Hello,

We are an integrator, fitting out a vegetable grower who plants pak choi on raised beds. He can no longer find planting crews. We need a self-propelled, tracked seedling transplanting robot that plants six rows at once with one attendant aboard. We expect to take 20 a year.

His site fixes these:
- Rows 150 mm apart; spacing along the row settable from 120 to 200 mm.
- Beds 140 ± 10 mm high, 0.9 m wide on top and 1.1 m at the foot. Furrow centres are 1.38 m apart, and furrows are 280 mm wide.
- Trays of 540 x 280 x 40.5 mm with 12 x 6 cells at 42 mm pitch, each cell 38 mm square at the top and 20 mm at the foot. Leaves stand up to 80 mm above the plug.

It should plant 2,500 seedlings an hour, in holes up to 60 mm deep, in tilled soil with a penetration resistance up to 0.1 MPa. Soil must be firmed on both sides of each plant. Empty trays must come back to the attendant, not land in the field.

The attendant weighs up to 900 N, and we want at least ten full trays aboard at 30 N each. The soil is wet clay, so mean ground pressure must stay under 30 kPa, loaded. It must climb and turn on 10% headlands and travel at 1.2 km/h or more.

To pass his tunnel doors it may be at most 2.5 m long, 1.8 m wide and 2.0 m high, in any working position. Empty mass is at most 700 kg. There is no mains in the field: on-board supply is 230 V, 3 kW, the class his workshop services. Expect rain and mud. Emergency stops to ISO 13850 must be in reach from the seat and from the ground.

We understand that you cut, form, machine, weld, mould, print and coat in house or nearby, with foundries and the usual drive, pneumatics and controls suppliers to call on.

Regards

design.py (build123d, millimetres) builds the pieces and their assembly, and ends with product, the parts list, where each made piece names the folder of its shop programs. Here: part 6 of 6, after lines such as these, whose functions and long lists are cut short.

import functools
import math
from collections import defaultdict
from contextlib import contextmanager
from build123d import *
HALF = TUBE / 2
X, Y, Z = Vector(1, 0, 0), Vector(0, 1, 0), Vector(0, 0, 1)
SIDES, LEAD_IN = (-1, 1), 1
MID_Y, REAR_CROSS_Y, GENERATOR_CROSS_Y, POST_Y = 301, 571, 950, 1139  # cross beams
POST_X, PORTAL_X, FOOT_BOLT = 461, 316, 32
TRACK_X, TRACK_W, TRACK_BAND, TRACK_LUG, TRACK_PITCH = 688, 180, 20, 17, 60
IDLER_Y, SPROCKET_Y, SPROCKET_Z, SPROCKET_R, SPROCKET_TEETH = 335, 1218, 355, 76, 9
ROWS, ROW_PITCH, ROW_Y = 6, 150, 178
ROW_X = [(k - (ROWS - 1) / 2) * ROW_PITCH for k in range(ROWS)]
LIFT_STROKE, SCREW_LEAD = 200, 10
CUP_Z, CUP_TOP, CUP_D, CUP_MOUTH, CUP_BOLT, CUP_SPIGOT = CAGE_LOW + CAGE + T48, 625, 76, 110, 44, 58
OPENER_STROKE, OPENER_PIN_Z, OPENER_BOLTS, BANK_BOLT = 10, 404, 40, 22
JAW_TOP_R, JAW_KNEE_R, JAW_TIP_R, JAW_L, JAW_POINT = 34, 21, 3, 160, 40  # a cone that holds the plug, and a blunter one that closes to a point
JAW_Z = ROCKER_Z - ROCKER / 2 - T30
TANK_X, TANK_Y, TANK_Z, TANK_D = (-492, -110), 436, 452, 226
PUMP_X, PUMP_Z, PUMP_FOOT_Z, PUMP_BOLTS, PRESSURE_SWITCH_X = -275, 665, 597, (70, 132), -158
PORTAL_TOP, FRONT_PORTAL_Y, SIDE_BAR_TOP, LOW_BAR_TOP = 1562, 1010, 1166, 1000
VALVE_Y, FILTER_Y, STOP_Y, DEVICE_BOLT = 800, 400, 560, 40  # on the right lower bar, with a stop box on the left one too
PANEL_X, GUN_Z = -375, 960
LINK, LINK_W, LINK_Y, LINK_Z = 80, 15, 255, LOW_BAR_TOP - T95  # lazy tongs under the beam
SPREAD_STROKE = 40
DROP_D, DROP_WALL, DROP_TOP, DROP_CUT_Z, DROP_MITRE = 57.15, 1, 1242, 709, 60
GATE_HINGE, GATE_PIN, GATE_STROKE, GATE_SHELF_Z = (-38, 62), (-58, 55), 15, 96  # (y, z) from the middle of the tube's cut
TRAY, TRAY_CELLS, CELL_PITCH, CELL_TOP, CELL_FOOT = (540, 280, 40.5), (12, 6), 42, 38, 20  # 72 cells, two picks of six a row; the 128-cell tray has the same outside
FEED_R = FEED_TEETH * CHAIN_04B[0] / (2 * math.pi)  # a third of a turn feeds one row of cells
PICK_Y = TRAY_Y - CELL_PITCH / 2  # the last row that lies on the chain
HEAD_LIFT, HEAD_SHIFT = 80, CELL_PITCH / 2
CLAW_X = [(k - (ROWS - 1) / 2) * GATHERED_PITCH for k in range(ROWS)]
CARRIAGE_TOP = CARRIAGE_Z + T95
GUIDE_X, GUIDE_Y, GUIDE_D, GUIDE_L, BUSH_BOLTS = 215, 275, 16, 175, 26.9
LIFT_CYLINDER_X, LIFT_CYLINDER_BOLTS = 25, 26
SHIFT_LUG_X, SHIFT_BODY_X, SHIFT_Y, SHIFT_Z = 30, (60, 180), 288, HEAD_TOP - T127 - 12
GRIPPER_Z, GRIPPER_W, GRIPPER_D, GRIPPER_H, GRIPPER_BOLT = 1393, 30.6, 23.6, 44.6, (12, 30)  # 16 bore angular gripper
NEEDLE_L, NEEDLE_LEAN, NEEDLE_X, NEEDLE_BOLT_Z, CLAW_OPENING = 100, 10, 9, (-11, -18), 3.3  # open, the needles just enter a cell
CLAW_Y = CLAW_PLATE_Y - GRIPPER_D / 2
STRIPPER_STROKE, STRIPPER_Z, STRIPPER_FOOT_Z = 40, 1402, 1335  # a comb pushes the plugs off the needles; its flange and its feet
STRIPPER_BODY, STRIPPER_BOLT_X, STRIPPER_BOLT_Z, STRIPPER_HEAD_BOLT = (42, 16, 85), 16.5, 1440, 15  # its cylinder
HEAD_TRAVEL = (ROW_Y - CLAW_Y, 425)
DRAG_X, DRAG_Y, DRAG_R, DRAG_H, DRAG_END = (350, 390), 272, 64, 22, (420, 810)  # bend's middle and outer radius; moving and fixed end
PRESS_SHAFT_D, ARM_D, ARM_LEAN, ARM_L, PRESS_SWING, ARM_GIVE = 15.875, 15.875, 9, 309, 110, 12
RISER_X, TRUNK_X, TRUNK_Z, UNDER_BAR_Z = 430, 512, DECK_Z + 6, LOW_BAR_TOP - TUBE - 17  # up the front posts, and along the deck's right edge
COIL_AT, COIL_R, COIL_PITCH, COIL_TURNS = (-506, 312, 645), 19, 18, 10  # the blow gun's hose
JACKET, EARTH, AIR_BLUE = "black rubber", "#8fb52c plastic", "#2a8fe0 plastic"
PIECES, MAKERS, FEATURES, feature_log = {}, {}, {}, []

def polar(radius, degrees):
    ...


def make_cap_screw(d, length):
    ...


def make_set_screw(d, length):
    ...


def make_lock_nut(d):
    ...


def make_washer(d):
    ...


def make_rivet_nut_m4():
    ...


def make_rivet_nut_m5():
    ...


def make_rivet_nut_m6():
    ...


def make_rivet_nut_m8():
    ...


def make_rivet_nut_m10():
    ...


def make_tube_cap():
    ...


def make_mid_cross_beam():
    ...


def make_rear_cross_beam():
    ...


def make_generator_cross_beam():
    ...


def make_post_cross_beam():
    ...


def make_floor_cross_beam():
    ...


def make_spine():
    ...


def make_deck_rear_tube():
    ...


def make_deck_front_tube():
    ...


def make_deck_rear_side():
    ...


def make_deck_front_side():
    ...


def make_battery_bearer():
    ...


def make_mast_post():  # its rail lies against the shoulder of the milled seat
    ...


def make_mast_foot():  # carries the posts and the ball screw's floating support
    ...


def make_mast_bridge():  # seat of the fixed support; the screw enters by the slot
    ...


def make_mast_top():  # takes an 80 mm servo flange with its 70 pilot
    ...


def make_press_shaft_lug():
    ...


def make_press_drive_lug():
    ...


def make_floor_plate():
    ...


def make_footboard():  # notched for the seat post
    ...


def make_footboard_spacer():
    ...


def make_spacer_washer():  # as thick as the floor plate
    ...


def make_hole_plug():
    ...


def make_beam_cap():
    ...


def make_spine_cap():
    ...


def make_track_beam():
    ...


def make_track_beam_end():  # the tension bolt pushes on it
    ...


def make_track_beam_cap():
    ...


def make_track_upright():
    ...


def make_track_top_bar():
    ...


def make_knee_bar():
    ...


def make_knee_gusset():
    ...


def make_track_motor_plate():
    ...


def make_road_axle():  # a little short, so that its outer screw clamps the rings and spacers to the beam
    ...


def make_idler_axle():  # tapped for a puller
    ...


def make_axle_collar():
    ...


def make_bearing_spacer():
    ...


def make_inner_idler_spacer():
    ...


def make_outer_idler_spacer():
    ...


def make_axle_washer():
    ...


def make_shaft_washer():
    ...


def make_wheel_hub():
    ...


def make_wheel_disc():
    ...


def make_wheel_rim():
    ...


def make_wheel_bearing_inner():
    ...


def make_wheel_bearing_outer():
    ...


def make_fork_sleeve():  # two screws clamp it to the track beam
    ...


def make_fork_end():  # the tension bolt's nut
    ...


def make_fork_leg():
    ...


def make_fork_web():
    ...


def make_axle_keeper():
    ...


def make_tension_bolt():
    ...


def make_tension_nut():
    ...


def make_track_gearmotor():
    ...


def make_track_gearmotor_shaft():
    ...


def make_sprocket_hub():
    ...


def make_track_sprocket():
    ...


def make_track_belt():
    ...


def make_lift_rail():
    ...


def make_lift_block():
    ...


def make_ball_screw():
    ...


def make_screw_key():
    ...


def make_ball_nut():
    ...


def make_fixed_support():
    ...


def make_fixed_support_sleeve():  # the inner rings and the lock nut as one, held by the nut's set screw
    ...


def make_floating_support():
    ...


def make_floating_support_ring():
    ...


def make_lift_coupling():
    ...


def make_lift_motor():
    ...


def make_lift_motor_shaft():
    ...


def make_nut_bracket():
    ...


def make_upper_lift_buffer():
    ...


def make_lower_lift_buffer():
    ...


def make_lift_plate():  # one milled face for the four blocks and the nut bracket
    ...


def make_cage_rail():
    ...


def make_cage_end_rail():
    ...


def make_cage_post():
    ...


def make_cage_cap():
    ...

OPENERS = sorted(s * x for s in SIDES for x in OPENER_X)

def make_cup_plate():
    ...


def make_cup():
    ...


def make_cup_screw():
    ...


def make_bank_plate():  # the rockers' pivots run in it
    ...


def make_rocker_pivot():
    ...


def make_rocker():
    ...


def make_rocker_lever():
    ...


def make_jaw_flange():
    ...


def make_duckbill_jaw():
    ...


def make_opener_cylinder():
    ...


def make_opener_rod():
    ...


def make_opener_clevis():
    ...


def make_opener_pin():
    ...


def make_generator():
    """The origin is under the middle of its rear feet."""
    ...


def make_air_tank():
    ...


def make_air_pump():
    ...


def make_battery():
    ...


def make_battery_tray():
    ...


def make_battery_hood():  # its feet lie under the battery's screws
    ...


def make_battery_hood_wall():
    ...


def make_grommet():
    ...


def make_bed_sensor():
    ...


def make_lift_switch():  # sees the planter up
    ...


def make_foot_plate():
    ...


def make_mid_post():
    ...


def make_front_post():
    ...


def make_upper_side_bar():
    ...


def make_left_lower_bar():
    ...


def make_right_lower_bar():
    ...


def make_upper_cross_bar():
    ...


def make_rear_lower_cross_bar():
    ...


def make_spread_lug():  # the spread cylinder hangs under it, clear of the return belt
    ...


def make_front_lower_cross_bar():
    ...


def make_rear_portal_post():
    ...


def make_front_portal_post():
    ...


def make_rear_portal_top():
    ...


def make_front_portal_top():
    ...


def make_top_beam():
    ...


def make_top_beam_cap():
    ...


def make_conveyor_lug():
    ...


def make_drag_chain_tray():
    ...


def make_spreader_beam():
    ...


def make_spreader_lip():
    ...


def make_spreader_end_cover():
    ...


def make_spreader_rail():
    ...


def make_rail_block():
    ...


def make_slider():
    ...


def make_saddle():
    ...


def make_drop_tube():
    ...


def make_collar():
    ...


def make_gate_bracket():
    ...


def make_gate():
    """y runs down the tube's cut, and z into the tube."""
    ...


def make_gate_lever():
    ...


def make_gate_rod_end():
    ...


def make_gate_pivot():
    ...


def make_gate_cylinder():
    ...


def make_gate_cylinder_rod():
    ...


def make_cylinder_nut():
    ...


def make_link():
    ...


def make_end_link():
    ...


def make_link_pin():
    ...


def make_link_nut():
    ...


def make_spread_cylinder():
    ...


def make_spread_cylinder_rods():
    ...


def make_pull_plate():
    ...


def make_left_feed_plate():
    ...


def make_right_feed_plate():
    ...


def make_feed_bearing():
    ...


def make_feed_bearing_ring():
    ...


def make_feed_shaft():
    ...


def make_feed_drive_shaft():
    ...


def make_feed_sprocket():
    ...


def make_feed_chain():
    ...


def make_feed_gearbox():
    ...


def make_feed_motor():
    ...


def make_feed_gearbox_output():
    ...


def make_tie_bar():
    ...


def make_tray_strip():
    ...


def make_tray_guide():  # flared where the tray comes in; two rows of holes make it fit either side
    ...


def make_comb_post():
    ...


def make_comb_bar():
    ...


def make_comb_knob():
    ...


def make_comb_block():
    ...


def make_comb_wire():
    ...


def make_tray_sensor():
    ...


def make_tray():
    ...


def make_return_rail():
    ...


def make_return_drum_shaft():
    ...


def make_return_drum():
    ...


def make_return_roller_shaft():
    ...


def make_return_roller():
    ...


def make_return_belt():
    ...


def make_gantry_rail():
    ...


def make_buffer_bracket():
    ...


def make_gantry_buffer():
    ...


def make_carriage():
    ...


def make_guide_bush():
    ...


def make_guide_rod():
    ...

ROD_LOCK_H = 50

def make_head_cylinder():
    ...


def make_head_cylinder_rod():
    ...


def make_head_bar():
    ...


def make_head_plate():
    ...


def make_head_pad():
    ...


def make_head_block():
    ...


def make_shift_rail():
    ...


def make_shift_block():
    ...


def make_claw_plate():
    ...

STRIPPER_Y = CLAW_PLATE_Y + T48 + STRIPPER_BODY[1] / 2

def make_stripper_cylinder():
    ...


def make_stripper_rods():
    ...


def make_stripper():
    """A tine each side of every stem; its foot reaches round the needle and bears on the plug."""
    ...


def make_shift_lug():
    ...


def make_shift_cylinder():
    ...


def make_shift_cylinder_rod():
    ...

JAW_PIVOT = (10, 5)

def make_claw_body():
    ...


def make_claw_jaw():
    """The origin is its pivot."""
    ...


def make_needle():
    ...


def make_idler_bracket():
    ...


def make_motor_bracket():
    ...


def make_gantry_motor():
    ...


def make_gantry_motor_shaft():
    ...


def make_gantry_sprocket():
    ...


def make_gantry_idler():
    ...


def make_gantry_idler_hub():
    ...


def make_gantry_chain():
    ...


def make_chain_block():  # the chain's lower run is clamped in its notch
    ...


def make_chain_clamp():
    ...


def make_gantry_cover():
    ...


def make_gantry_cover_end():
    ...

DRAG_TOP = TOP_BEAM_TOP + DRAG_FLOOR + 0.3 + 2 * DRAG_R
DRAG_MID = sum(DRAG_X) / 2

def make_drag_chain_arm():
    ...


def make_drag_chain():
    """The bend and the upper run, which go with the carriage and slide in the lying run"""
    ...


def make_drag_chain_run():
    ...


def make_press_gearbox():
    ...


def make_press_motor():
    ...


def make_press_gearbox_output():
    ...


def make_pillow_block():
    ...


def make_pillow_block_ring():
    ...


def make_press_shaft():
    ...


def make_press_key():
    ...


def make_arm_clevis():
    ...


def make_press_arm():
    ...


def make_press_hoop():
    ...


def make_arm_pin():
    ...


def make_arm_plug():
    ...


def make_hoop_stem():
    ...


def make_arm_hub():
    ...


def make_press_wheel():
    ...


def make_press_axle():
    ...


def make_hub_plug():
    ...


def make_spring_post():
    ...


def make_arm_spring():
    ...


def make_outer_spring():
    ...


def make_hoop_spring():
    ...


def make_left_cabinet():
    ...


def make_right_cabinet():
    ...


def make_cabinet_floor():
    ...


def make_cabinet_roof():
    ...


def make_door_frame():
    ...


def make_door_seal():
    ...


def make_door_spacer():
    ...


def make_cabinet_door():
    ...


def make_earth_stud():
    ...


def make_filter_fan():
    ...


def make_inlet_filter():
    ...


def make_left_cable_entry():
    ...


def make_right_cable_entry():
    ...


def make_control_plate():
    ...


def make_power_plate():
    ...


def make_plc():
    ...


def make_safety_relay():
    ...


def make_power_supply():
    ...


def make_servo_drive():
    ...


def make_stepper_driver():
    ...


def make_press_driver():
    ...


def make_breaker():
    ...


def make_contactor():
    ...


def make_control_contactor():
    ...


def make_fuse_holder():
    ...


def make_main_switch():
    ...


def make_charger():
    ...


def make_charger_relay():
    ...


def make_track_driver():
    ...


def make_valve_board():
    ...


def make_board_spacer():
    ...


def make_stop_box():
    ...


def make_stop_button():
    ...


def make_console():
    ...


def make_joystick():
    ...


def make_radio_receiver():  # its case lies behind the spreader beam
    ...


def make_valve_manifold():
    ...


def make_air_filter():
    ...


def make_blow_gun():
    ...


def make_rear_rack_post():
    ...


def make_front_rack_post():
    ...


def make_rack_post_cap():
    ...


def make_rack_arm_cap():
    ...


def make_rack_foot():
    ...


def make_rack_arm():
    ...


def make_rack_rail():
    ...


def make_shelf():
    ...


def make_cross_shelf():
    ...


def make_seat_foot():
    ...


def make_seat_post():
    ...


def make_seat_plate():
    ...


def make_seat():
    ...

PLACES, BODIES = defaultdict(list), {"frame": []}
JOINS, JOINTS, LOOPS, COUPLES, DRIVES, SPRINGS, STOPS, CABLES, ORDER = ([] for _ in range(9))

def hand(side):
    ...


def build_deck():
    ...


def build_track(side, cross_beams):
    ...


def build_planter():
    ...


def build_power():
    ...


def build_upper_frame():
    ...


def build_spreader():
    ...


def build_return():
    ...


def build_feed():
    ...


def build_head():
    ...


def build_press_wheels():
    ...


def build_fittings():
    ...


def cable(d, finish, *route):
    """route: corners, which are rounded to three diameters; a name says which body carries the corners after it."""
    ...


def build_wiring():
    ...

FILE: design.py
def build_air_lines():
    """With the leads of the reed switches."""
    bar_x, port_z, spread_z = POST_X + HALF + 23, LOW_BAR_TOP - HALF - 32, LINK_Z - 12
    cable(10, "stainless steel", (PUMP_X + 137, TANK_Y, PUMP_Z + 107), (PUMP_X + 175, TANK_Y, PUMP_Z + 107), (PUMP_X + 175, TANK_Y, TANK_Z + 136), (TANK_X[1] - 30, TANK_Y, TANK_Z + 87))
    cable(8, AIR_BLUE, (TANK_X[1], TANK_Y, TANK_Z), (-70, TANK_Y, TANK_Z), (-70, 372, TRUNK_Z), (RISER_X, 372, TRUNK_Z), (bar_x, 326, 430), (bar_x, 326, port_z), (bar_x, FILTER_Y - 46, port_z))
    cable(8, AIR_BLUE, (bar_x, FILTER_Y + 46, port_z), (bar_x, VALVE_Y - 145, port_z), (bar_x, VALVE_Y - 145, port_z + 58), (bar_x, VALVE_Y - 113, port_z + 58))

    def valve(k, x, z):
        port = Vector(bar_x - 8, VALVE_Y - 73.5 + 21 * k, LOW_BAR_TOP - HALF + 68)
        return port, (port.X, port.Y, z), (x, port.Y, z)

    cable(6, AIR_BLUE, *valve(0, RISER_X, 1075), (RISER_X, 420, 1075), (RISER_X, 365, spread_z), (31, 365, spread_z))
    gate_y, gate_z = ROW_Y + GATE_PIN[0], DROP_CUT_Z + GATE_SHELF_Z + 59
    cable(6, AIR_BLUE, *valve(1, RISER_X - 9, 1084), (RISER_X - 9, 345, 1084), (RISER_X - 9, 345, 930), f"tube {ROWS}", (ROW_X[-1] + 46, 215, 930), (ROW_X[-1] + 46, gate_y, 930), (ROW_X[-1] + 46, gate_y, gate_z), (ROW_X[-1] + 7, gate_y, gate_z))
    for k, (x, next_x) in enumerate(zip(ROW_X, ROW_X[1:]), 1):
        cable(4, AIR_BLUE, f"tube {k}", (x + 3, gate_y - 6, gate_z), (x + 25, gate_y - 40, gate_z + 25), f"tube {k + 1}", (next_x - 25, gate_y - 40, gate_z + 25), (next_x - 3, gate_y - 6, gate_z))
    loop_x, opener_z = OPENERS[-1] + 10, CUP_Z + 38
    cable(6, AIR_BLUE, *valve(2, RISER_X - 18, 1093), (RISER_X - 18, 335, 1093), (RISER_X - 18, 335, 580), (loop_x, 335, 580), "planter lift", (loop_x, 335, 850), (loop_x, 272, 850), (loop_x, 272, opener_z), (loop_x, ROW_Y + 26, opener_z))
    for left, right in zip(OPENERS, OPENERS[1:]):
        for d, finish, dx, dy in ((6, AIR_BLUE, 10, 66), (4, JACKET, 19, 53)):
            cable(d, finish, "planter lift", (right - dx, ROW_Y + 26, opener_z), (right - dx, ROW_Y + dy, opener_z), (left + dx, ROW_Y + dy, opener_z), (left + dx, ROW_Y + 26, opener_z))

    plug = valve(8, 0, 0)[0]
    cable(4, JACKET, plug + X * 15, (plug.X + 15, plug.Y, 1066), (plug.X + 15, 680, 1066), (RISER_X + 9, 680, 1066), (RISER_X + 9, 440, 1066), (RISER_X + 9, 376, spread_z), (31, 376, spread_z))
    cable(4, JACKET, plug + X * 30, (plug.X + 30, plug.Y, 1104), (plug.X + 30, 670, 1104), (RISER_X - 27, 670, 1104), (RISER_X - 27, 335, 1104), (RISER_X - 27, 335, 590), (loop_x + 9, 335, 590),
          "planter lift", (loop_x + 9, 335, 850), (loop_x + 9, 272, 850), (loop_x + 9, 272, opener_z), (loop_x + 9, ROW_Y + 26, opener_z))

    def to_head(k, end_x, end_z):
        """From the manifold up the front portal, through the drag chain in one of two layers, and across the carriage."""
        port, across, layer = ((-1.25, 9, -3.5), (3, 12, 3), (4, 5.5, 3), (5, -1, 3), (6, -7, 3), (7, 2, -3.5), (8, -12, 3))[k]
        x, y, z, bend, exit_y = DRAG_MID + across, FRONT_PORTAL_Y - 70 + 7 * k, 1123 - 8 * k, DRAG_R - DRAG_H / 2 + layer, DRAG_END[0] + 58 - 7 * k
        centre = Vector(x, DRAG_Y, DRAG_TOP - DRAG_R)
        floor, top = centre.Z - bend, centre.Z + bend
        arc = [centre + Vector(0, *polar(bend / math.cos(math.radians(22.5)), 247.5 - 45 * n)) for n in range(4)]
        return *valve(port, 0, z)[:2], (bar_x - 8, y, z), (bar_x - 8, y, floor), (x, y, floor), "head travel", *arc, (x, exit_y, top), (end_x, exit_y, end_z)

    over, lock_z, claw_z, stripper_z, half = CARRIAGE_TOP + 95, CARRIAGE_TOP + ROD_LOCK_H / 2 + 3, GRIPPER_Z + 20, STRIPPER_Z + 30, GRIPPER_W / 2
    cable(4, AIR_BLUE, *to_head(0, LIFT_CYLINDER_X, lock_z), (LIFT_CYLINDER_X, GUIDE_Y + 35, lock_z))  # the rod lock's air, from behind the dump valve
    cable(6, AIR_BLUE, *to_head(1, 75, over), (75, GUIDE_Y + 10, over), (LIFT_CYLINDER_X + 20, GUIDE_Y + 10, over))
    for k, x in ((2, 102), (3, 114)):  # the two halves of the shift cylinder
        cable(6, AIR_BLUE, *to_head(k, x, over + 6 * k), "head lift", (x, 322, over + 6 * k), (x, 322, SHIFT_Z), (x, SHIFT_Y + 12, SHIFT_Z))
    cable(4, AIR_BLUE, *to_head(4, 140, over + 24), "head lift", (140, 322, over + 24), (140, 322, claw_z), "head shift", (250, 322, claw_z), (250, CLAW_Y, claw_z), (CLAW_X[-1] + half, CLAW_Y, claw_z))
    cable(4, AIR_BLUE, *to_head(5, 127, over + 4), "head lift", (127, 322, over + 4), (127, 322, stripper_z), "head shift", (0, 322, stripper_z), (0, STRIPPER_Y + STRIPPER_BODY[1] / 2, stripper_z))
    cable(4, JACKET, *to_head(6, LIFT_CYLINDER_X - 8, over - 30), (LIFT_CYLINDER_X - 8, GUIDE_Y + 20, over - 30))
    cable(4, JACKET, "head travel", (LIFT_CYLINDER_X + 8, GUIDE_Y + 20, over - 40), (LIFT_CYLINDER_X + 8, 322, over - 40), (LIFT_CYLINDER_X + 8, 322, over - 8),
          "head lift", (92, 322, over - 8), (92, 322, SHIFT_Z), (92, SHIFT_Y + 12, SHIFT_Z))
    for x, next_x in zip(CLAW_X, CLAW_X[1:]):
        cable(4, AIR_BLUE, "head shift", (x + half, CLAW_Y, claw_z), (next_x - half, CLAW_Y, claw_z))

    rise = COIL_PITCH / (2 * math.pi * COIL_R)
    turns = [["frame", Vector(COIL_AT) + Vector(*polar(COIL_R, 90 * k), COIL_PITCH * k / 4), Vector(*polar(1, 90 * k + 90), rise)] for k in range(2, 4 * COIL_TURNS + 4)]
    ends = ["frame", Vector(TANK_X[0] + 70, TANK_Y - 55, TANK_Z + 95), Vector(0, -0.5, 0.87)], ["frame", Vector(-POST_X - HALF - 11, MID_Y - 2, GUN_Z - 98), Z]
    CABLES.append({"d": 6, "finish": "#e8431f plastic", "through": [ends[0], ["frame", Vector(-490, 352, COIL_AT[2] - 25), Vector(-1, -0.3, 0.6)], *turns, ends[1]]})


if __name__ == "__main__":
    track_cross_beams = build_deck()
    build_track(-1, track_cross_beams)
    build_track(1, track_cross_beams)
    build_planter()
    build_power()
    build_upper_frame()
    build_spreader()
    build_return()
    build_feed()
    build_head()
    build_press_wheels()
    build_fittings()
    build_wiring()
    build_air_lines()
    assembly = Compound(children=[
        *[place * make_mid_cross_beam() for place in PLACES["Mid cross beam"]],  # Mid cross beam
        *[place * make_spine() for place in PLACES["Spine"]],  # Spine
        *[place * make_rear_cross_beam() for place in PLACES["Rear cross beam"]],  # Rear cross beam
        *[place * make_generator_cross_beam() for place in PLACES["Generator cross beam"]],  # Generator cross beam
        *[place * make_post_cross_beam() for place in PLACES["Post cross beam"]],  # Post cross beam
        *[place * make_floor_cross_beam() for place in PLACES["Floor cross beam"]],  # Floor cross beam
        *[place * make_deck_rear_side() for place in PLACES["Deck rear side"]],  # Deck rear side
        *[place * make_deck_front_side() for place in PLACES["Deck front side"]],  # Deck front side
        *[place * make_deck_rear_tube() for place in PLACES["Deck rear tube"]],  # Deck rear tube
        *[place * make_deck_front_tube() for place in PLACES["Deck front tube"]],  # Deck front tube
        *[place * make_battery_bearer() for place in PLACES["Battery bearer"]],  # Battery bearer
        *[place * make_press_shaft_lug() for place in PLACES["Press shaft lug"]],  # Press shaft lug
        *[place * make_press_drive_lug() for place in PLACES["Press drive lug"]],  # Press drive lug
        *[place * make_mast_foot() for place in PLACES["Mast foot"]],  # Mast foot
        *[place * make_mast_post() for place in PLACES["Mast post"]],  # Mast post
        *[place * make_mast_bridge() for place in PLACES["Mast bridge"]],  # Mast bridge
        *[place * make_mast_top() for place in PLACES["Mast top"]],  # Mast top
        *[place * make_beam_cap() for place in PLACES["Beam cap"]],  # Beam cap
        *[place * make_spine_cap() for place in PLACES["Spine cap"]],  # Spine cap
        *[place * make_rivet_nut_m8() for place in PLACES["Rivet nut M8"]],  # Rivet nut M8
        *[place * make_rivet_nut_m6() for place in PLACES["Rivet nut M6"]],  # Rivet nut M6
        *[place * make_rivet_nut_m10() for place in PLACES["Rivet nut M10"]],  # Rivet nut M10
        *[place * make_rivet_nut_m5() for place in PLACES["Rivet nut M5"]],  # Rivet nut M5
        *[place * make_rivet_nut_m4() for place in PLACES["Rivet nut M4"]],  # Rivet nut M4
        *[place * make_floor_plate() for place in PLACES["Floor plate"]],  # Floor plate
        *[place * make_cap_screw(6, 16) for place in PLACES["Screw M6x16"]],  # Screw M6x16
        *[place * make_track_beam() for place in PLACES["Track beam"]],  # Track beam
        *[place * make_track_upright() for place in PLACES["Track upright"]],  # Track upright
        *[place * make_track_top_bar() for place in PLACES["Track top bar"]],  # Track top bar
        *[place * make_knee_bar() for place in PLACES["Knee bar"]],  # Knee bar
        *[place * make_knee_gusset() for place in PLACES["Knee gusset"]],  # Knee gusset
        *[place * make_track_motor_plate() for place in PLACES["Track motor plate"]],  # Track motor plate
        *[place * make_track_beam_end() for place in PLACES["Track beam end"]],  # Track beam end
        *[place * make_track_beam_cap() for place in PLACES["Track beam cap"]],  # Track beam cap
        *[place * make_cap_screw(10, 16) for place in PLACES["Screw M10x16"]],  # Screw M10x16
        *[place * make_hole_plug() for place in PLACES["Hole plug"]],  # Hole plug
        *[place * make_cap_screw(10, 30) for place in PLACES["Screw M10x30"]],  # Screw M10x30
        *[place * make_track_gearmotor() for place in PLACES["Track gearmotor"]],  # Track gearmotor
        *[place * make_track_gearmotor_shaft() for place in PLACES["Track gearmotor shaft"]],  # Track gearmotor shaft
        *[place * make_cap_screw(8, 30) for place in PLACES["Screw M8x30"]],  # Screw M8x30
        *[place * make_sprocket_hub() for place in PLACES["Sprocket hub"]],  # Sprocket hub
        *[place * make_track_sprocket() for place in PLACES["Track sprocket"]],  # Track sprocket
        *[place * make_shaft_washer() for place in PLACES["Shaft washer"]],  # Shaft washer
        *[place * make_cap_screw(10, 25) for place in PLACES["Screw M10x25"]],  # Screw M10x25
        *[place * make_fork_sleeve() for place in PLACES["Fork sleeve"]],  # Fork sleeve
        *[place * make_fork_end() for place in PLACES["Fork end"]],  # Fork end
        *[place * make_fork_leg() for place in PLACES["Fork leg"]],  # Fork leg
        *[place * make_fork_web() for place in PLACES["Fork web"]],  # Fork web
        *[place * make_wheel_hub() for place in PLACES["Wheel hub"]],  # Wheel hub
        *[place * make_wheel_disc() for place in PLACES["Wheel disc"]],  # Wheel disc
        *[place * make_wheel_rim() for place in PLACES["Wheel rim"]],  # Wheel rim
        *[place * make_wheel_bearing_inner() for place in PLACES["Wheel bearing inner"]],  # Wheel bearing inner
        *[place * make_wheel_bearing_outer() for place in PLACES["Wheel bearing outer"]],  # Wheel bearing outer
        *[place * make_bearing_spacer() for place in PLACES["Bearing spacer"]],  # Bearing spacer
        *[place * make_inner_idler_spacer() for place in PLACES["Inner idler spacer"]],  # Inner idler spacer
        *[place * make_outer_idler_spacer() for place in PLACES["Outer idler spacer"]],  # Outer idler spacer
        *[place * make_idler_axle() for place in PLACES["Idler axle"]],  # Idler axle
        *[place * make_axle_keeper() for place in PLACES["Axle keeper"]],  # Axle keeper
        *[place * make_cap_screw(6, 12) for place in PLACES["Screw M6x12"]],  # Screw M6x12
        *[place * make_tension_nut() for place in PLACES["Tension nut"]],  # Tension nut
        *[place * make_tension_bolt() for place in PLACES["Tension bolt"]],  # Tension bolt
        *[place * make_cap_screw(10, 20) for place in PLACES["Screw M10x20"]],  # Screw M10x20
        *[place * make_road_axle() for place in PLACES["Road axle"]],  # Road axle
        *[place * make_axle_collar() for place in PLACES["Axle collar"]],  # Axle collar
        *[place * make_axle_washer() for place in PLACES["Axle washer"]],  # Axle washer
        *[place * make_track_belt() for place in PLACES["Track belt"]],  # Track belt
        *[place * make_lift_rail() for place in PLACES["Lift rail"]],  # Lift rail
        *[place * make_cap_screw(5, 16) for place in PLACES["Screw M5x16"]],  # Screw M5x16
        *[place * make_lift_block() for place in PLACES["Lift block"]],  # Lift block
        *[place * make_ball_screw() for place in PLACES["Ball screw"]],  # Ball screw
        *[place * make_ball_nut() for place in PLACES["Ball nut"]],  # Ball nut
        *[place * make_nut_bracket() for place in PLACES["Nut bracket"]],  # Nut bracket
        *[place * make_cap_screw(6, 20) for place in PLACES["Screw M6x20"]],  # Screw M6x20
        *[place * make_upper_lift_buffer() for place in PLACES["Upper lift buffer"]],  # Upper lift buffer
        *[place * make_lower_lift_buffer() for place in PLACES["Lower lift buffer"]],  # Lower lift buffer
        *[place * make_floating_support() for place in PLACES["Floating support"]],  # Floating support
        *[place * make_floating_support_ring() for place in PLACES["Floating support ring"]],  # Floating support ring
        *[place * make_fixed_support() for place in PLACES["Fixed support"]],  # Fixed support
        *[place * make_fixed_support_sleeve() for place in PLACES["Fixed support sleeve"]],  # Fixed support sleeve
        *[place * make_cap_screw(5, 25) for place in PLACES["Screw M5x25"]],  # Screw M5x25
        *[place * make_set_screw(4, 5) for place in PLACES["Set screw M4x5"]],  # Set screw M4x5
        *[place * make_screw_key() for place in PLACES["Screw key"]],  # Screw key
        *[place * make_lift_coupling() for place in PLACES["Lift coupling"]],  # Lift coupling
        *[place * make_lift_motor() for place in PLACES["Lift motor"]],  # Lift motor
        *[place * make_lift_motor_shaft() for place in PLACES["Lift motor shaft"]],  # Lift motor shaft
        *[place * make_set_screw(6, 10) for place in PLACES["Set screw M6x10"]],  # Set screw M6x10
        *[place * make_lift_switch() for place in PLACES["Lift switch"]],  # Lift switch
        *[place * make_cap_screw(3, 20) for place in PLACES["Screw M3x20"]],  # Screw M3x20
        *[place * make_cage_rail() for place in PLACES["Cage rail"]],  # Cage rail
        *[place * make_cage_post() for place in PLACES["Cage post"]],  # Cage post
        *[place * make_cage_end_rail() for place in PLACES["Cage end rail"]],  # Cage end rail
        *[place * make_cup_plate() for place in PLACES["Cup plate"]],  # Cup plate
        *[place * make_lift_plate() for place in PLACES["Lift plate"]],  # Lift plate
        *[place * make_cage_cap() for place in PLACES["Cage cap"]],  # Cage cap
        *[place * make_rocker() for place in PLACES["Rocker"]],  # Rocker
        *[place * make_rocker_lever() for place in PLACES["Rocker lever"]],  # Rocker lever
        *[place * make_jaw_flange() for place in PLACES["Jaw flange"]],  # Jaw flange
        *[place * make_duckbill_jaw() for place in PLACES["Duckbill jaw"]],  # Duckbill jaw
        *[place * make_cap_screw(5, 12) for place in PLACES["Screw M5x12"]],  # Screw M5x12
        *[place * make_bank_plate() for place in PLACES["Bank plate"]],  # Bank plate
        *[place * make_rocker_pivot() for place in PLACES["Rocker pivot"]],  # Rocker pivot
        *[place * make_opener_clevis() for place in PLACES["Opener clevis"]],  # Opener clevis
        *[place * make_opener_pin() for place in PLACES["Opener pin"]],  # Opener pin
        *[place * make_opener_cylinder() for place in PLACES["Opener cylinder"]],  # Opener cylinder
        *[place * make_opener_rod() for place in PLACES["Opener rod"]],  # Opener rod
        *[place * make_cap_screw(5, 14) for place in PLACES["Screw M5x14"]],  # Screw M5x14
        *[place * make_cap_screw(8, 25) for place in PLACES["Screw M8x25"]],  # Screw M8x25
        *[place * make_cup() for place in PLACES["Cup"]],  # Cup
        *[place * make_cup_screw() for place in PLACES["Cup screw"]],  # Cup screw
        *[place * make_battery_tray() for place in PLACES["Battery tray"]],  # Battery tray
        *[place * make_battery() for place in PLACES["Battery"]],  # Battery
        *[place * make_battery_hood() for place in PLACES["Battery hood"]],  # Battery hood
        *[place * make_battery_hood_wall() for place in PLACES["Battery hood wall"]],  # Battery hood wall
        *[place * make_grommet() for place in PLACES["Grommet"]],  # Grommet
        *[place * make_air_tank() for place in PLACES["Air tank"]],  # Air tank
        *[place * make_generator() for place in PLACES["Generator"]],  # Generator
        *[place * make_cap_screw(8, 20) for place in PLACES["Screw M8x20"]],  # Screw M8x20
        *[place * make_air_pump() for place in PLACES["Air pump"]],  # Air pump
        *[place * make_cap_screw(6, 14) for place in PLACES["Screw M6x14"]],  # Screw M6x14
        *[place * make_bed_sensor() for place in PLACES["Bed sensor"]],  # Bed sensor
        *[place * make_cap_screw(4, 12) for place in PLACES["Screw M4x12"]],  # Screw M4x12
        *[place * make_rear_lower_cross_bar() for place in PLACES["Rear lower cross bar"]],  # Rear lower cross bar
        *[place * make_spread_lug() for place in PLACES["Spread lug"]],  # Spread lug
        *[place * make_left_lower_bar() for place in PLACES["Left lower bar"]],  # Left lower bar
        *[place * make_mid_post() for place in PLACES["Mid post"]],  # Mid post
        *[place * make_front_post() for place in PLACES["Front post"]],  # Front post

        *[place * make_upper_side_bar() for place in PLACES["Upper side bar"]],  # Upper side bar
        *[place * make_front_portal_post() for place in PLACES["Front portal post"]],  # Front portal post
        *[place * make_right_lower_bar() for place in PLACES["Right lower bar"]],  # Right lower bar
        *[place * make_front_lower_cross_bar() for place in PLACES["Front lower cross bar"]],  # Front lower cross bar
        *[place * make_upper_cross_bar() for place in PLACES["Upper cross bar"]],  # Upper cross bar
        *[place * make_conveyor_lug() for place in PLACES["Conveyor lug"]],  # Conveyor lug
        *[place * make_front_portal_top() for place in PLACES["Front portal top"]],  # Front portal top
        *[place * make_top_beam() for place in PLACES["Top beam"]],  # Top beam
        *[place * make_rear_portal_post() for place in PLACES["Rear portal post"]],  # Rear portal post
        *[place * make_rear_portal_top() for place in PLACES["Rear portal top"]],  # Rear portal top
        *[place * make_drag_chain_tray() for place in PLACES["Drag chain tray"]],  # Drag chain tray
        *[place * make_foot_plate() for place in PLACES["Foot plate"]],  # Foot plate
        *[place * make_top_beam_cap() for place in PLACES["Top beam cap"]],  # Top beam cap
        *[place * make_tube_cap() for place in PLACES["Tube cap"]],  # Tube cap
        *[place * make_washer(5) for place in PLACES["Washer M5"]],  # Washer M5
        *[place * make_spreader_beam() for place in PLACES["Spreader beam"]],  # Spreader beam
        *[place * make_spreader_lip() for place in PLACES["Spreader lip"]],  # Spreader lip
        *[place * make_spreader_rail() for place in PLACES["Spreader rail"]],  # Spreader rail
        *[place * make_cap_screw(4, 16) for place in PLACES["Screw M4x16"]],  # Screw M4x16
        *[place * make_rail_block() for place in PLACES["Rail block"]],  # Rail block
        *[place * make_slider() for place in PLACES["Slider"]],  # Slider
        *[place * make_washer(4) for place in PLACES["Washer M4"]],  # Washer M4
        *[place * make_cap_screw(4, 10) for place in PLACES["Screw M4x10"]],  # Screw M4x10
        *[place * make_end_link() for place in PLACES["End link"]],  # End link
        *[place * make_link_pin() for place in PLACES["Link pin"]],  # Link pin
        *[place * make_link() for place in PLACES["Link"]],  # Link
        *[place * make_link_nut() for place in PLACES["Link nut"]],  # Link nut
        *[place * make_spreader_end_cover() for place in PLACES["Spreader end cover"]],  # Spreader end cover
        *[place * make_spread_cylinder() for place in PLACES["Spread cylinder"]],  # Spread cylinder
        *[place * make_spread_cylinder_rods() for place in PLACES["Spread cylinder rods"]],  # Spread cylinder rods
        *[place * make_cap_screw(4, 35) for place in PLACES["Screw M4x35"]],  # Screw M4x35
        *[place * make_pull_plate() for place in PLACES["Pull plate"]],  # Pull plate
        *[place * make_drop_tube() for place in PLACES["Drop tube"]],  # Drop tube
        *[place * make_saddle() for place in PLACES["Saddle"]],  # Saddle
        *[place * make_gate_bracket() for place in PLACES["Gate bracket"]],  # Gate bracket
        *[place * make_collar() for place in PLACES["Collar"]],  # Collar
        *[place * make_gate_cylinder() for place in PLACES["Gate cylinder"]],  # Gate cylinder
        *[place * make_gate_cylinder_rod() for place in PLACES["Gate cylinder rod"]],  # Gate cylinder rod
        *[place * make_cylinder_nut() for place in PLACES["Cylinder nut"]],  # Cylinder nut
        *[place * make_gate_rod_end() for place in PLACES["Gate rod end"]],  # Gate rod end
        *[place * make_gate() for place in PLACES["Gate"]],  # Gate
        *[place * make_gate_lever() for place in PLACES["Gate lever"]],  # Gate lever
        *[place * make_gate_pivot() for place in PLACES["Gate pivot"]],  # Gate pivot
        *[place * make_lock_nut(5) for place in PLACES["Lock nut M5"]],  # Lock nut M5
        *[place * make_cap_screw(5, 8) for place in PLACES["Screw M5x8"]],  # Screw M5x8
        *[place * make_return_drum_shaft() for place in PLACES["Return drum shaft"]],  # Return drum shaft
        *[place * make_return_drum() for place in PLACES["Return drum"]],  # Return drum
        *[place * make_return_rail() for place in PLACES["Return rail"]],  # Return rail
        *[place * make_cap_screw(6, 30) for place in PLACES["Screw M6x30"]],  # Screw M6x30
        *[place * make_return_roller_shaft() for place in PLACES["Return roller shaft"]],  # Return roller shaft
        *[place * make_return_roller() for place in PLACES["Return roller"]],  # Return roller
        *[place * make_return_belt() for place in PLACES["Return belt"]],  # Return belt
        *[place * make_cap_screw(6, 45) for place in PLACES["Screw M6x45"]],  # Screw M6x45
        *[place * make_tray_strip() for place in PLACES["Tray strip"]],  # Tray strip
        *[place * make_tie_bar() for place in PLACES["Tie bar"]],  # Tie bar
        *[place * make_left_feed_plate() for place in PLACES["Left feed plate"]],  # Left feed plate
        *[place * make_right_feed_plate() for place in PLACES["Right feed plate"]],  # Right feed plate
        *[place * make_feed_gearbox() for place in PLACES["Feed gearbox"]],  # Feed gearbox
        *[place * make_feed_gearbox_output() for place in PLACES["Feed gearbox output"]],  # Feed gearbox output
        *[place * make_feed_motor() for place in PLACES["Feed motor"]],  # Feed motor
        *[place * make_feed_bearing() for place in PLACES["Feed bearing"]],  # Feed bearing
        *[place * make_feed_bearing_ring() for place in PLACES["Feed bearing ring"]],  # Feed bearing ring
        *[place * make_lock_nut(6) for place in PLACES["Lock nut M6"]],  # Lock nut M6
        *[place * make_feed_sprocket() for place in PLACES["Feed sprocket"]],  # Feed sprocket
        *[place * make_feed_shaft() for place in PLACES["Feed shaft"]],  # Feed shaft
        *[place * make_set_screw(4, 4) for place in PLACES["Set screw M4x4"]],  # Set screw M4x4
        *[place * make_set_screw(5, 6) for place in PLACES["Set screw M5x6"]],  # Set screw M5x6
        *[place * make_feed_drive_shaft() for place in PLACES["Feed drive shaft"]],  # Feed drive shaft
        *[place * make_set_screw(6, 8) for place in PLACES["Set screw M6x8"]],  # Set screw M6x8
        *[place * make_feed_chain() for place in PLACES["Feed chain"]],  # Feed chain
        *[place * make_tray() for place in PLACES["Tray"]],  # Tray
        *[place * make_tray_guide() for place in PLACES["Tray guide"]],  # Tray guide
        *[place * make_cap_screw(3, 10) for place in PLACES["Screw M3x10"]],  # Screw M3x10
        *[place * make_tray_sensor() for place in PLACES["Tray sensor"]],  # Tray sensor
        *[place * make_comb_post() for place in PLACES["Comb post"]],  # Comb post
        *[place * make_cap_screw(6, 25) for place in PLACES["Screw M6x25"]],  # Screw M6x25
        *[place * make_comb_bar() for place in PLACES["Comb bar"]],  # Comb bar
        *[place * make_comb_block() for place in PLACES["Comb block"]],  # Comb block
        *[place * make_comb_wire() for place in PLACES["Comb wire"]],  # Comb wire
        *[place * make_comb_knob() for place in PLACES["Comb knob"]],  # Comb knob
        *[place * make_gantry_rail() for place in PLACES["Gantry rail"]],  # Gantry rail
        *[place * make_cap_screw(4, 14) for place in PLACES["Screw M4x14"]],  # Screw M4x14
        *[place * make_buffer_bracket() for place in PLACES["Buffer bracket"]],  # Buffer bracket
        *[place * make_gantry_buffer() for place in PLACES["Gantry buffer"]],  # Gantry buffer
        *[place * make_carriage() for place in PLACES["Carriage"]],  # Carriage
        *[place * make_head_cylinder() for place in PLACES["Head cylinder"]],  # Head cylinder
        *[place * make_head_cylinder_rod() for place in PLACES["Head cylinder rod"]],  # Head cylinder rod
        *[place * make_cap_screw(5, 20) for place in PLACES["Screw M5x20"]],  # Screw M5x20
        *[place * make_guide_bush() for place in PLACES["Guide bush"]],  # Guide bush
        *[place * make_head_bar() for place in PLACES["Head bar"]],  # Head bar
        *[place * make_head_block() for place in PLACES["Head block"]],  # Head block
        *[place * make_cap_screw(4, 20) for place in PLACES["Screw M4x20"]],  # Screw M4x20
        *[place * make_guide_rod() for place in PLACES["Guide rod"]],  # Guide rod
        *[place * make_shift_cylinder() for place in PLACES["Shift cylinder"]],  # Shift cylinder
        *[place * make_shift_cylinder_rod() for place in PLACES["Shift cylinder rod"]],  # Shift cylinder rod
        *[place * make_head_plate() for place in PLACES["Head plate"]],  # Head plate
        *[place * make_shift_rail() for place in PLACES["Shift rail"]],  # Shift rail
        *[place * make_cap_screw(3, 8) for place in PLACES["Screw M3x8"]],  # Screw M3x8
        *[place * make_shift_block() for place in PLACES["Shift block"]],  # Shift block
        *[place * make_claw_plate() for place in PLACES["Claw plate"]],  # Claw plate
        *[place * make_shift_lug() for place in PLACES["Shift lug"]],  # Shift lug
        *[place * make_claw_body() for place in PLACES["Claw body"]],  # Claw body
        *[place * make_claw_jaw() for place in PLACES["Claw jaw"]],  # Claw jaw
        *[place * make_needle() for place in PLACES["Needle"]],  # Needle
        *[place * make_cap_screw(2.5, 6) for place in PLACES["Screw M2.5x6"]],  # Screw M2.5x6
        *[place * make_head_pad() for place in PLACES["Head pad"]],  # Head pad
        *[place * make_cap_screw(3, 16) for place in PLACES["Screw M3x16"]],  # Screw M3x16
        *[place * make_stripper_cylinder() for place in PLACES["Stripper cylinder"]],  # Stripper cylinder
        *[place * make_stripper_rods() for place in PLACES["Stripper rods"]],  # Stripper rods
        *[place * make_stripper() for place in PLACES["Stripper"]],  # Stripper
        *[place * make_chain_block() for place in PLACES["Chain block"]],  # Chain block
        *[place * make_drag_chain_arm() for place in PLACES["Drag chain arm"]],  # Drag chain arm
        *[place * make_idler_bracket() for place in PLACES["Idler bracket"]],  # Idler bracket
        *[place * make_motor_bracket() for place in PLACES["Motor bracket"]],  # Motor bracket
        *[place * make_gantry_motor() for place in PLACES["Gantry motor"]],  # Gantry motor
        *[place * make_gantry_motor_shaft() for place in PLACES["Gantry motor shaft"]],  # Gantry motor shaft
        *[place * make_gantry_sprocket() for place in PLACES["Gantry sprocket"]],  # Gantry sprocket
        *[place * make_set_screw(5, 8) for place in PLACES["Set screw M5x8"]],  # Set screw M5x8
        *[place * make_gantry_idler() for place in PLACES["Gantry idler"]],  # Gantry idler
        *[place * make_gantry_idler_hub() for place in PLACES["Gantry idler hub"]],  # Gantry idler hub
        *[place * make_cap_screw(8, 40) for place in PLACES["Screw M8x40"]],  # Screw M8x40
        *[place * make_lock_nut(8) for place in PLACES["Lock nut M8"]],  # Lock nut M8
        *[place * make_gantry_chain() for place in PLACES["Gantry chain"]],  # Gantry chain
        *[place * make_chain_clamp() for place in PLACES["Chain clamp"]],  # Chain clamp
        *[place * make_cap_screw(4, 45) for place in PLACES["Screw M4x45"]],  # Screw M4x45
        *[place * make_gantry_cover() for place in PLACES["Gantry cover"]],  # Gantry cover
        *[place * make_gantry_cover_end() for place in PLACES["Gantry cover end"]],  # Gantry cover end
        *[place * make_cap_screw(4, 8) for place in PLACES["Screw M4x8"]],  # Screw M4x8
        *[place * make_drag_chain_run() for place in PLACES["Drag chain run"]],  # Drag chain run
        *[place * make_drag_chain() for place in PLACES["Drag chain"]],  # Drag chain
        *[place * make_press_gearbox() for place in PLACES["Press gearbox"]],  # Press gearbox
        *[place * make_press_gearbox_output() for place in PLACES["Press gearbox output"]],  # Press gearbox output
        *[place * make_press_motor() for place in PLACES["Press motor"]],  # Press motor
        *[place * make_press_shaft() for place in PLACES["Press shaft"]],  # Press shaft
        *[place * make_arm_clevis() for place in PLACES["Arm clevis"]],  # Arm clevis
        *[place * make_press_key() for place in PLACES["Press key"]],  # Press key
        *[place * make_pillow_block() for place in PLACES["Pillow block"]],  # Pillow block
        *[place * make_pillow_block_ring() for place in PLACES["Pillow block ring"]],  # Pillow block ring
        *[place * make_press_arm() for place in PLACES["Press arm"]],  # Press arm
        *[place * make_arm_hub() for place in PLACES["Arm hub"]],  # Arm hub
        *[place * make_spring_post() for place in PLACES["Spring post"]],  # Spring post
        *[place * make_arm_plug() for place in PLACES["Arm plug"]],  # Arm plug
        *[place * make_hub_plug() for place in PLACES["Hub plug"]],  # Hub plug
        *[place * make_press_wheel() for place in PLACES["Press wheel"]],  # Press wheel
        *[place * make_press_axle() for place in PLACES["Press axle"]],  # Press axle
        *[place * make_outer_spring() for place in PLACES["Outer spring"]],  # Outer spring
        *[place * make_arm_pin() for place in PLACES["Arm pin"]],  # Arm pin
        *[place * make_arm_spring() for place in PLACES["Arm spring"]],  # Arm spring
        *[place * make_press_hoop() for place in PLACES["Press hoop"]],  # Press hoop
        *[place * make_hoop_stem() for place in PLACES["Hoop stem"]],  # Hoop stem
        *[place * make_hoop_spring() for place in PLACES["Hoop spring"]],  # Hoop spring
        *[place * make_air_filter() for place in PLACES["Air filter"]],  # Air filter
        *[place * make_stop_box() for place in PLACES["Stop box"]],  # Stop box
        *[place * make_stop_button() for place in PLACES["Stop button"]],  # Stop button
        *[place * make_valve_manifold() for place in PLACES["Valve manifold"]],  # Valve manifold
        *[place * make_console() for place in PLACES["Console"]],  # Console
        *[place * make_joystick() for place in PLACES["Joystick"]],  # Joystick
        *[place * make_radio_receiver() for place in PLACES["Radio receiver"]],  # Radio receiver
        *[place * make_blow_gun() for place in PLACES["Blow gun"]],  # Blow gun
        *[place * make_seat_post() for place in PLACES["Seat post"]],  # Seat post
        *[place * make_seat_foot() for place in PLACES["Seat foot"]],  # Seat foot
        *[place * make_seat_plate() for place in PLACES["Seat plate"]],  # Seat plate
        *[place * make_spacer_washer() for place in PLACES["Spacer washer"]],  # Spacer washer
        *[place * make_footboard_spacer() for place in PLACES["Footboard spacer"]],  # Footboard spacer
        *[place * make_footboard() for place in PLACES["Footboard"]],  # Footboard
        *[place * make_left_cabinet() for place in PLACES["Left cabinet"]],  # Left cabinet
        *[place * make_cabinet_floor() for place in PLACES["Cabinet floor"]],  # Cabinet floor
        *[place * make_cabinet_roof() for place in PLACES["Cabinet roof"]],  # Cabinet roof
        *[place * make_door_frame() for place in PLACES["Door frame"]],  # Door frame
        *[place * make_earth_stud() for place in PLACES["Earth stud"]],  # Earth stud
        *[place * make_filter_fan() for place in PLACES["Filter fan"]],  # Filter fan
        *[place * make_left_cable_entry() for place in PLACES["Left cable entry"]],  # Left cable entry
        *[place * make_control_plate() for place in PLACES["Control plate"]],  # Control plate
        *[place * make_plc() for place in PLACES["PLC"]],  # PLC
        *[place * make_safety_relay() for place in PLACES["Safety relay"]],  # Safety relay
        *[place * make_power_supply() for place in PLACES["Power supply"]],  # Power supply
        *[place * make_servo_drive() for place in PLACES["Servo drive"]],  # Servo drive
        *[place * make_stepper_driver() for place in PLACES["Stepper driver"]],  # Stepper driver
        *[place * make_press_driver() for place in PLACES["Press driver"]],  # Press driver
        *[place * make_control_contactor() for place in PLACES["Control contactor"]],  # Control contactor
        *[place * make_board_spacer() for place in PLACES["Board spacer"]],  # Board spacer
        *[place * make_valve_board() for place in PLACES["Valve board"]],  # Valve board
        *[place * make_door_seal() for place in PLACES["Door seal"]],  # Door seal
        *[place * make_door_spacer() for place in PLACES["Door spacer"]],  # Door spacer
        *[place * make_cabinet_door() for place in PLACES["Cabinet door"]],  # Cabinet door
        *[place * make_inlet_filter() for place in PLACES["Inlet filter"]],  # Inlet filter
        *[place * make_rear_rack_post() for place in PLACES["Rear rack post"]],  # Rear rack post
        *[place * make_rack_rail() for place in PLACES["Rack rail"]],  # Rack rail
        *[place * make_front_rack_post() for place in PLACES["Front rack post"]],  # Front rack post
        *[place * make_rack_foot() for place in PLACES["Rack foot"]],  # Rack foot
        *[place * make_rack_arm() for place in PLACES["Rack arm"]],  # Rack arm
        *[place * make_shelf() for place in PLACES["Shelf"]],  # Shelf
        *[place * make_rack_post_cap() for place in PLACES["Rack post cap"]],  # Rack post cap
        *[place * make_rack_arm_cap() for place in PLACES["Rack arm cap"]],  # Rack arm cap
        *[place * make_right_cabinet() for place in PLACES["Right cabinet"]],  # Right cabinet
        *[place * make_right_cable_entry() for place in PLACES["Right cable entry"]],  # Right cable entry
        *[place * make_power_plate() for place in PLACES["Power plate"]],  # Power plate
        *[place * make_breaker() for place in PLACES["Breaker"]],  # Breaker
        *[place * make_contactor() for place in PLACES["Contactor"]],  # Contactor
        *[place * make_fuse_holder() for place in PLACES["Fuse holder"]],  # Fuse holder
        *[place * make_charger() for place in PLACES["Charger"]],  # Charger
        *[place * make_track_driver() for place in PLACES["Track driver"]],  # Track driver
        *[place * make_charger_relay() for place in PLACES["Charger relay"]],  # Charger relay
        *[place * make_main_switch() for place in PLACES["Main switch"]],  # Main switch
        *[place * make_cross_shelf() for place in PLACES["Cross shelf"]],  # Cross shelf
        *[place * make_seat() for place in PLACES["Seat"]],  # Seat
    ])

    def pick(angle):
        return {f"claw {k + 1} {hand(s)}": angle for k in range(ROWS) for s in SIDES}

    def gates(stroke):
        return {f"gate {k + 1}": stroke for k in range(ROWS)}

    def pair(name, value):
        return {f"{hand(s)} {name}": value for s in SIDES}

    PLANT_SPACING, PICK_TRAVEL = 150, PICK_Y - CLAW_Y
    product = {
        "name": "Tracked seedling transplanting robot",
        "yearly": 20,

        "pieces": {name: PIECES[name] for name in PLACES},
        "bodies": BODIES, "joins": JOINS, "joints": JOINTS, "loops": LOOPS, "couples": COUPLES, "drives": DRIVES, "springs": SPRINGS, "stops": STOPS,
        # Supply rails: the generator (230 V 13 A) and the fused battery (48 V 100 A) both pass the lockable main switch.
        #   230 V goes through the breaker to the power supply and, by a relay, to the charger, and on through the first contactor to both servo drives and, by the tank's pressure switch, to the compressor.
        #   While the pressure switch feeds the compressor, it also feeds the relay's coil, by a core that comes back in the compressor's cable; the charger then rests.
        #   48 V goes through the second contactor and a fuse each to both track drivers and the stepper driver; the charger has a 25 A fuse of its own ahead of that contactor.
        #   24 V 15 A from the power supply feeds the PLC, the safety relay, the sensors and both fans, and through the third contactor the press driver and the valve board.
        #   The generator's earth core goes to the power plate's stud, and wires go on from there to the cabinets, their doors, the deck and the upper frame.
        # Motors, each on one cable with its encoder and brake cores: tracks on the track drivers (60 A peak); planter lift and head travel on the servo drives (15 A peak);
        #   tray feed on the stepper driver (6 A); press shaft and tray return on the two channels of the press driver (10 A).
        # Commands of the PLC: CAN to both track drivers and the press driver; pulses to both servo drives and the stepper driver; eight outputs to the eight valves through the valve board, a core each in one cable.
        # Its inputs: the console and the radio receiver on CAN (drive, steer, reverse, spacing, depth); analogue: the two front bed sensors, whose difference steers along the bed, and the rear one, for the depth;
        #   digital: tray sensor, lift switch, start buttons, and the reed switches through the manifold's plugs.
        # The three stop buttons and the receiver's stop output lie in the safety relay's two channels. On leads of its own it drops all three contactors, the servo drives' torque and the dump valve;
        #   the motors' spring brakes and the head's rod lock then shut.
        "cables": CABLES,
        "order": ORDER,  # cap and set screws without a lock nut go in with thread locker
        "tools": [{"on": "Claw plate-1", "at": [0, CLAW_Y, GRIPPER_Z + JAW_PIVOT[1] - NEEDLE_L], "payload_kg": 0.2}, {"on": "Cup plate-1", "at": [0, ROW_Y, JAW_Z - JAW_L], "payload_kg": 0.2}],
        "carries": [{"on": ["Seat-1"], "newtons": 900}, {"on": ["Shelf-1"], "newtons": 30}, {"on": ["Cross shelf-1"], "newtons": 60}],
        "spec": {"grams": 550000, "size": [1620, 1930, 1772], "volts": 230, "watts": 3000},
        "show": [
            {"move": {"press shaft": PRESS_SWING, "head travel": PICK_TRAVEL, "head shift": -HEAD_SHIFT, "spread": SPREAD_STROKE, **pick(CLAW_OPENING)}, "seconds": 1.5},
            {"move": {"head lift": -HEAD_LIFT}, "seconds": 0.4},
            {"move": pick(0), "seconds": 0.2},
            {"move": {"head lift": 0}, "seconds": 0.4},
            {"move": {"head travel": HEAD_TRAVEL[0], "head shift": 0, "tray feed": math.degrees(CELL_PITCH / FEED_R), "tray return": -360}, "seconds": 0.9},
            {"move": {**pick(CLAW_OPENING), "stripper": STRIPPER_STROKE}, "seconds": 0.3},
            {"move": {"spread": 0, "stripper": 0}, "seconds": 0.5},
            {"move": gates(GATE_STROKE), "seconds": 0.3},
            {"move": {**gates(0), "planter lift": -LIFT_STROKE}, "seconds": 0.8},
            {"move": pair("duckbills", OPENER_STROKE), "seconds": 0.2},
            {"move": {"planter lift": 0}, "seconds": 0.7},
            {"move": {**pair("duckbills", 0), **pair("track", -math.degrees(PLANT_SPACING / (SPROCKET_R + TRACK_BAND / 2)))}, "seconds": 0.8},
        ],
    }
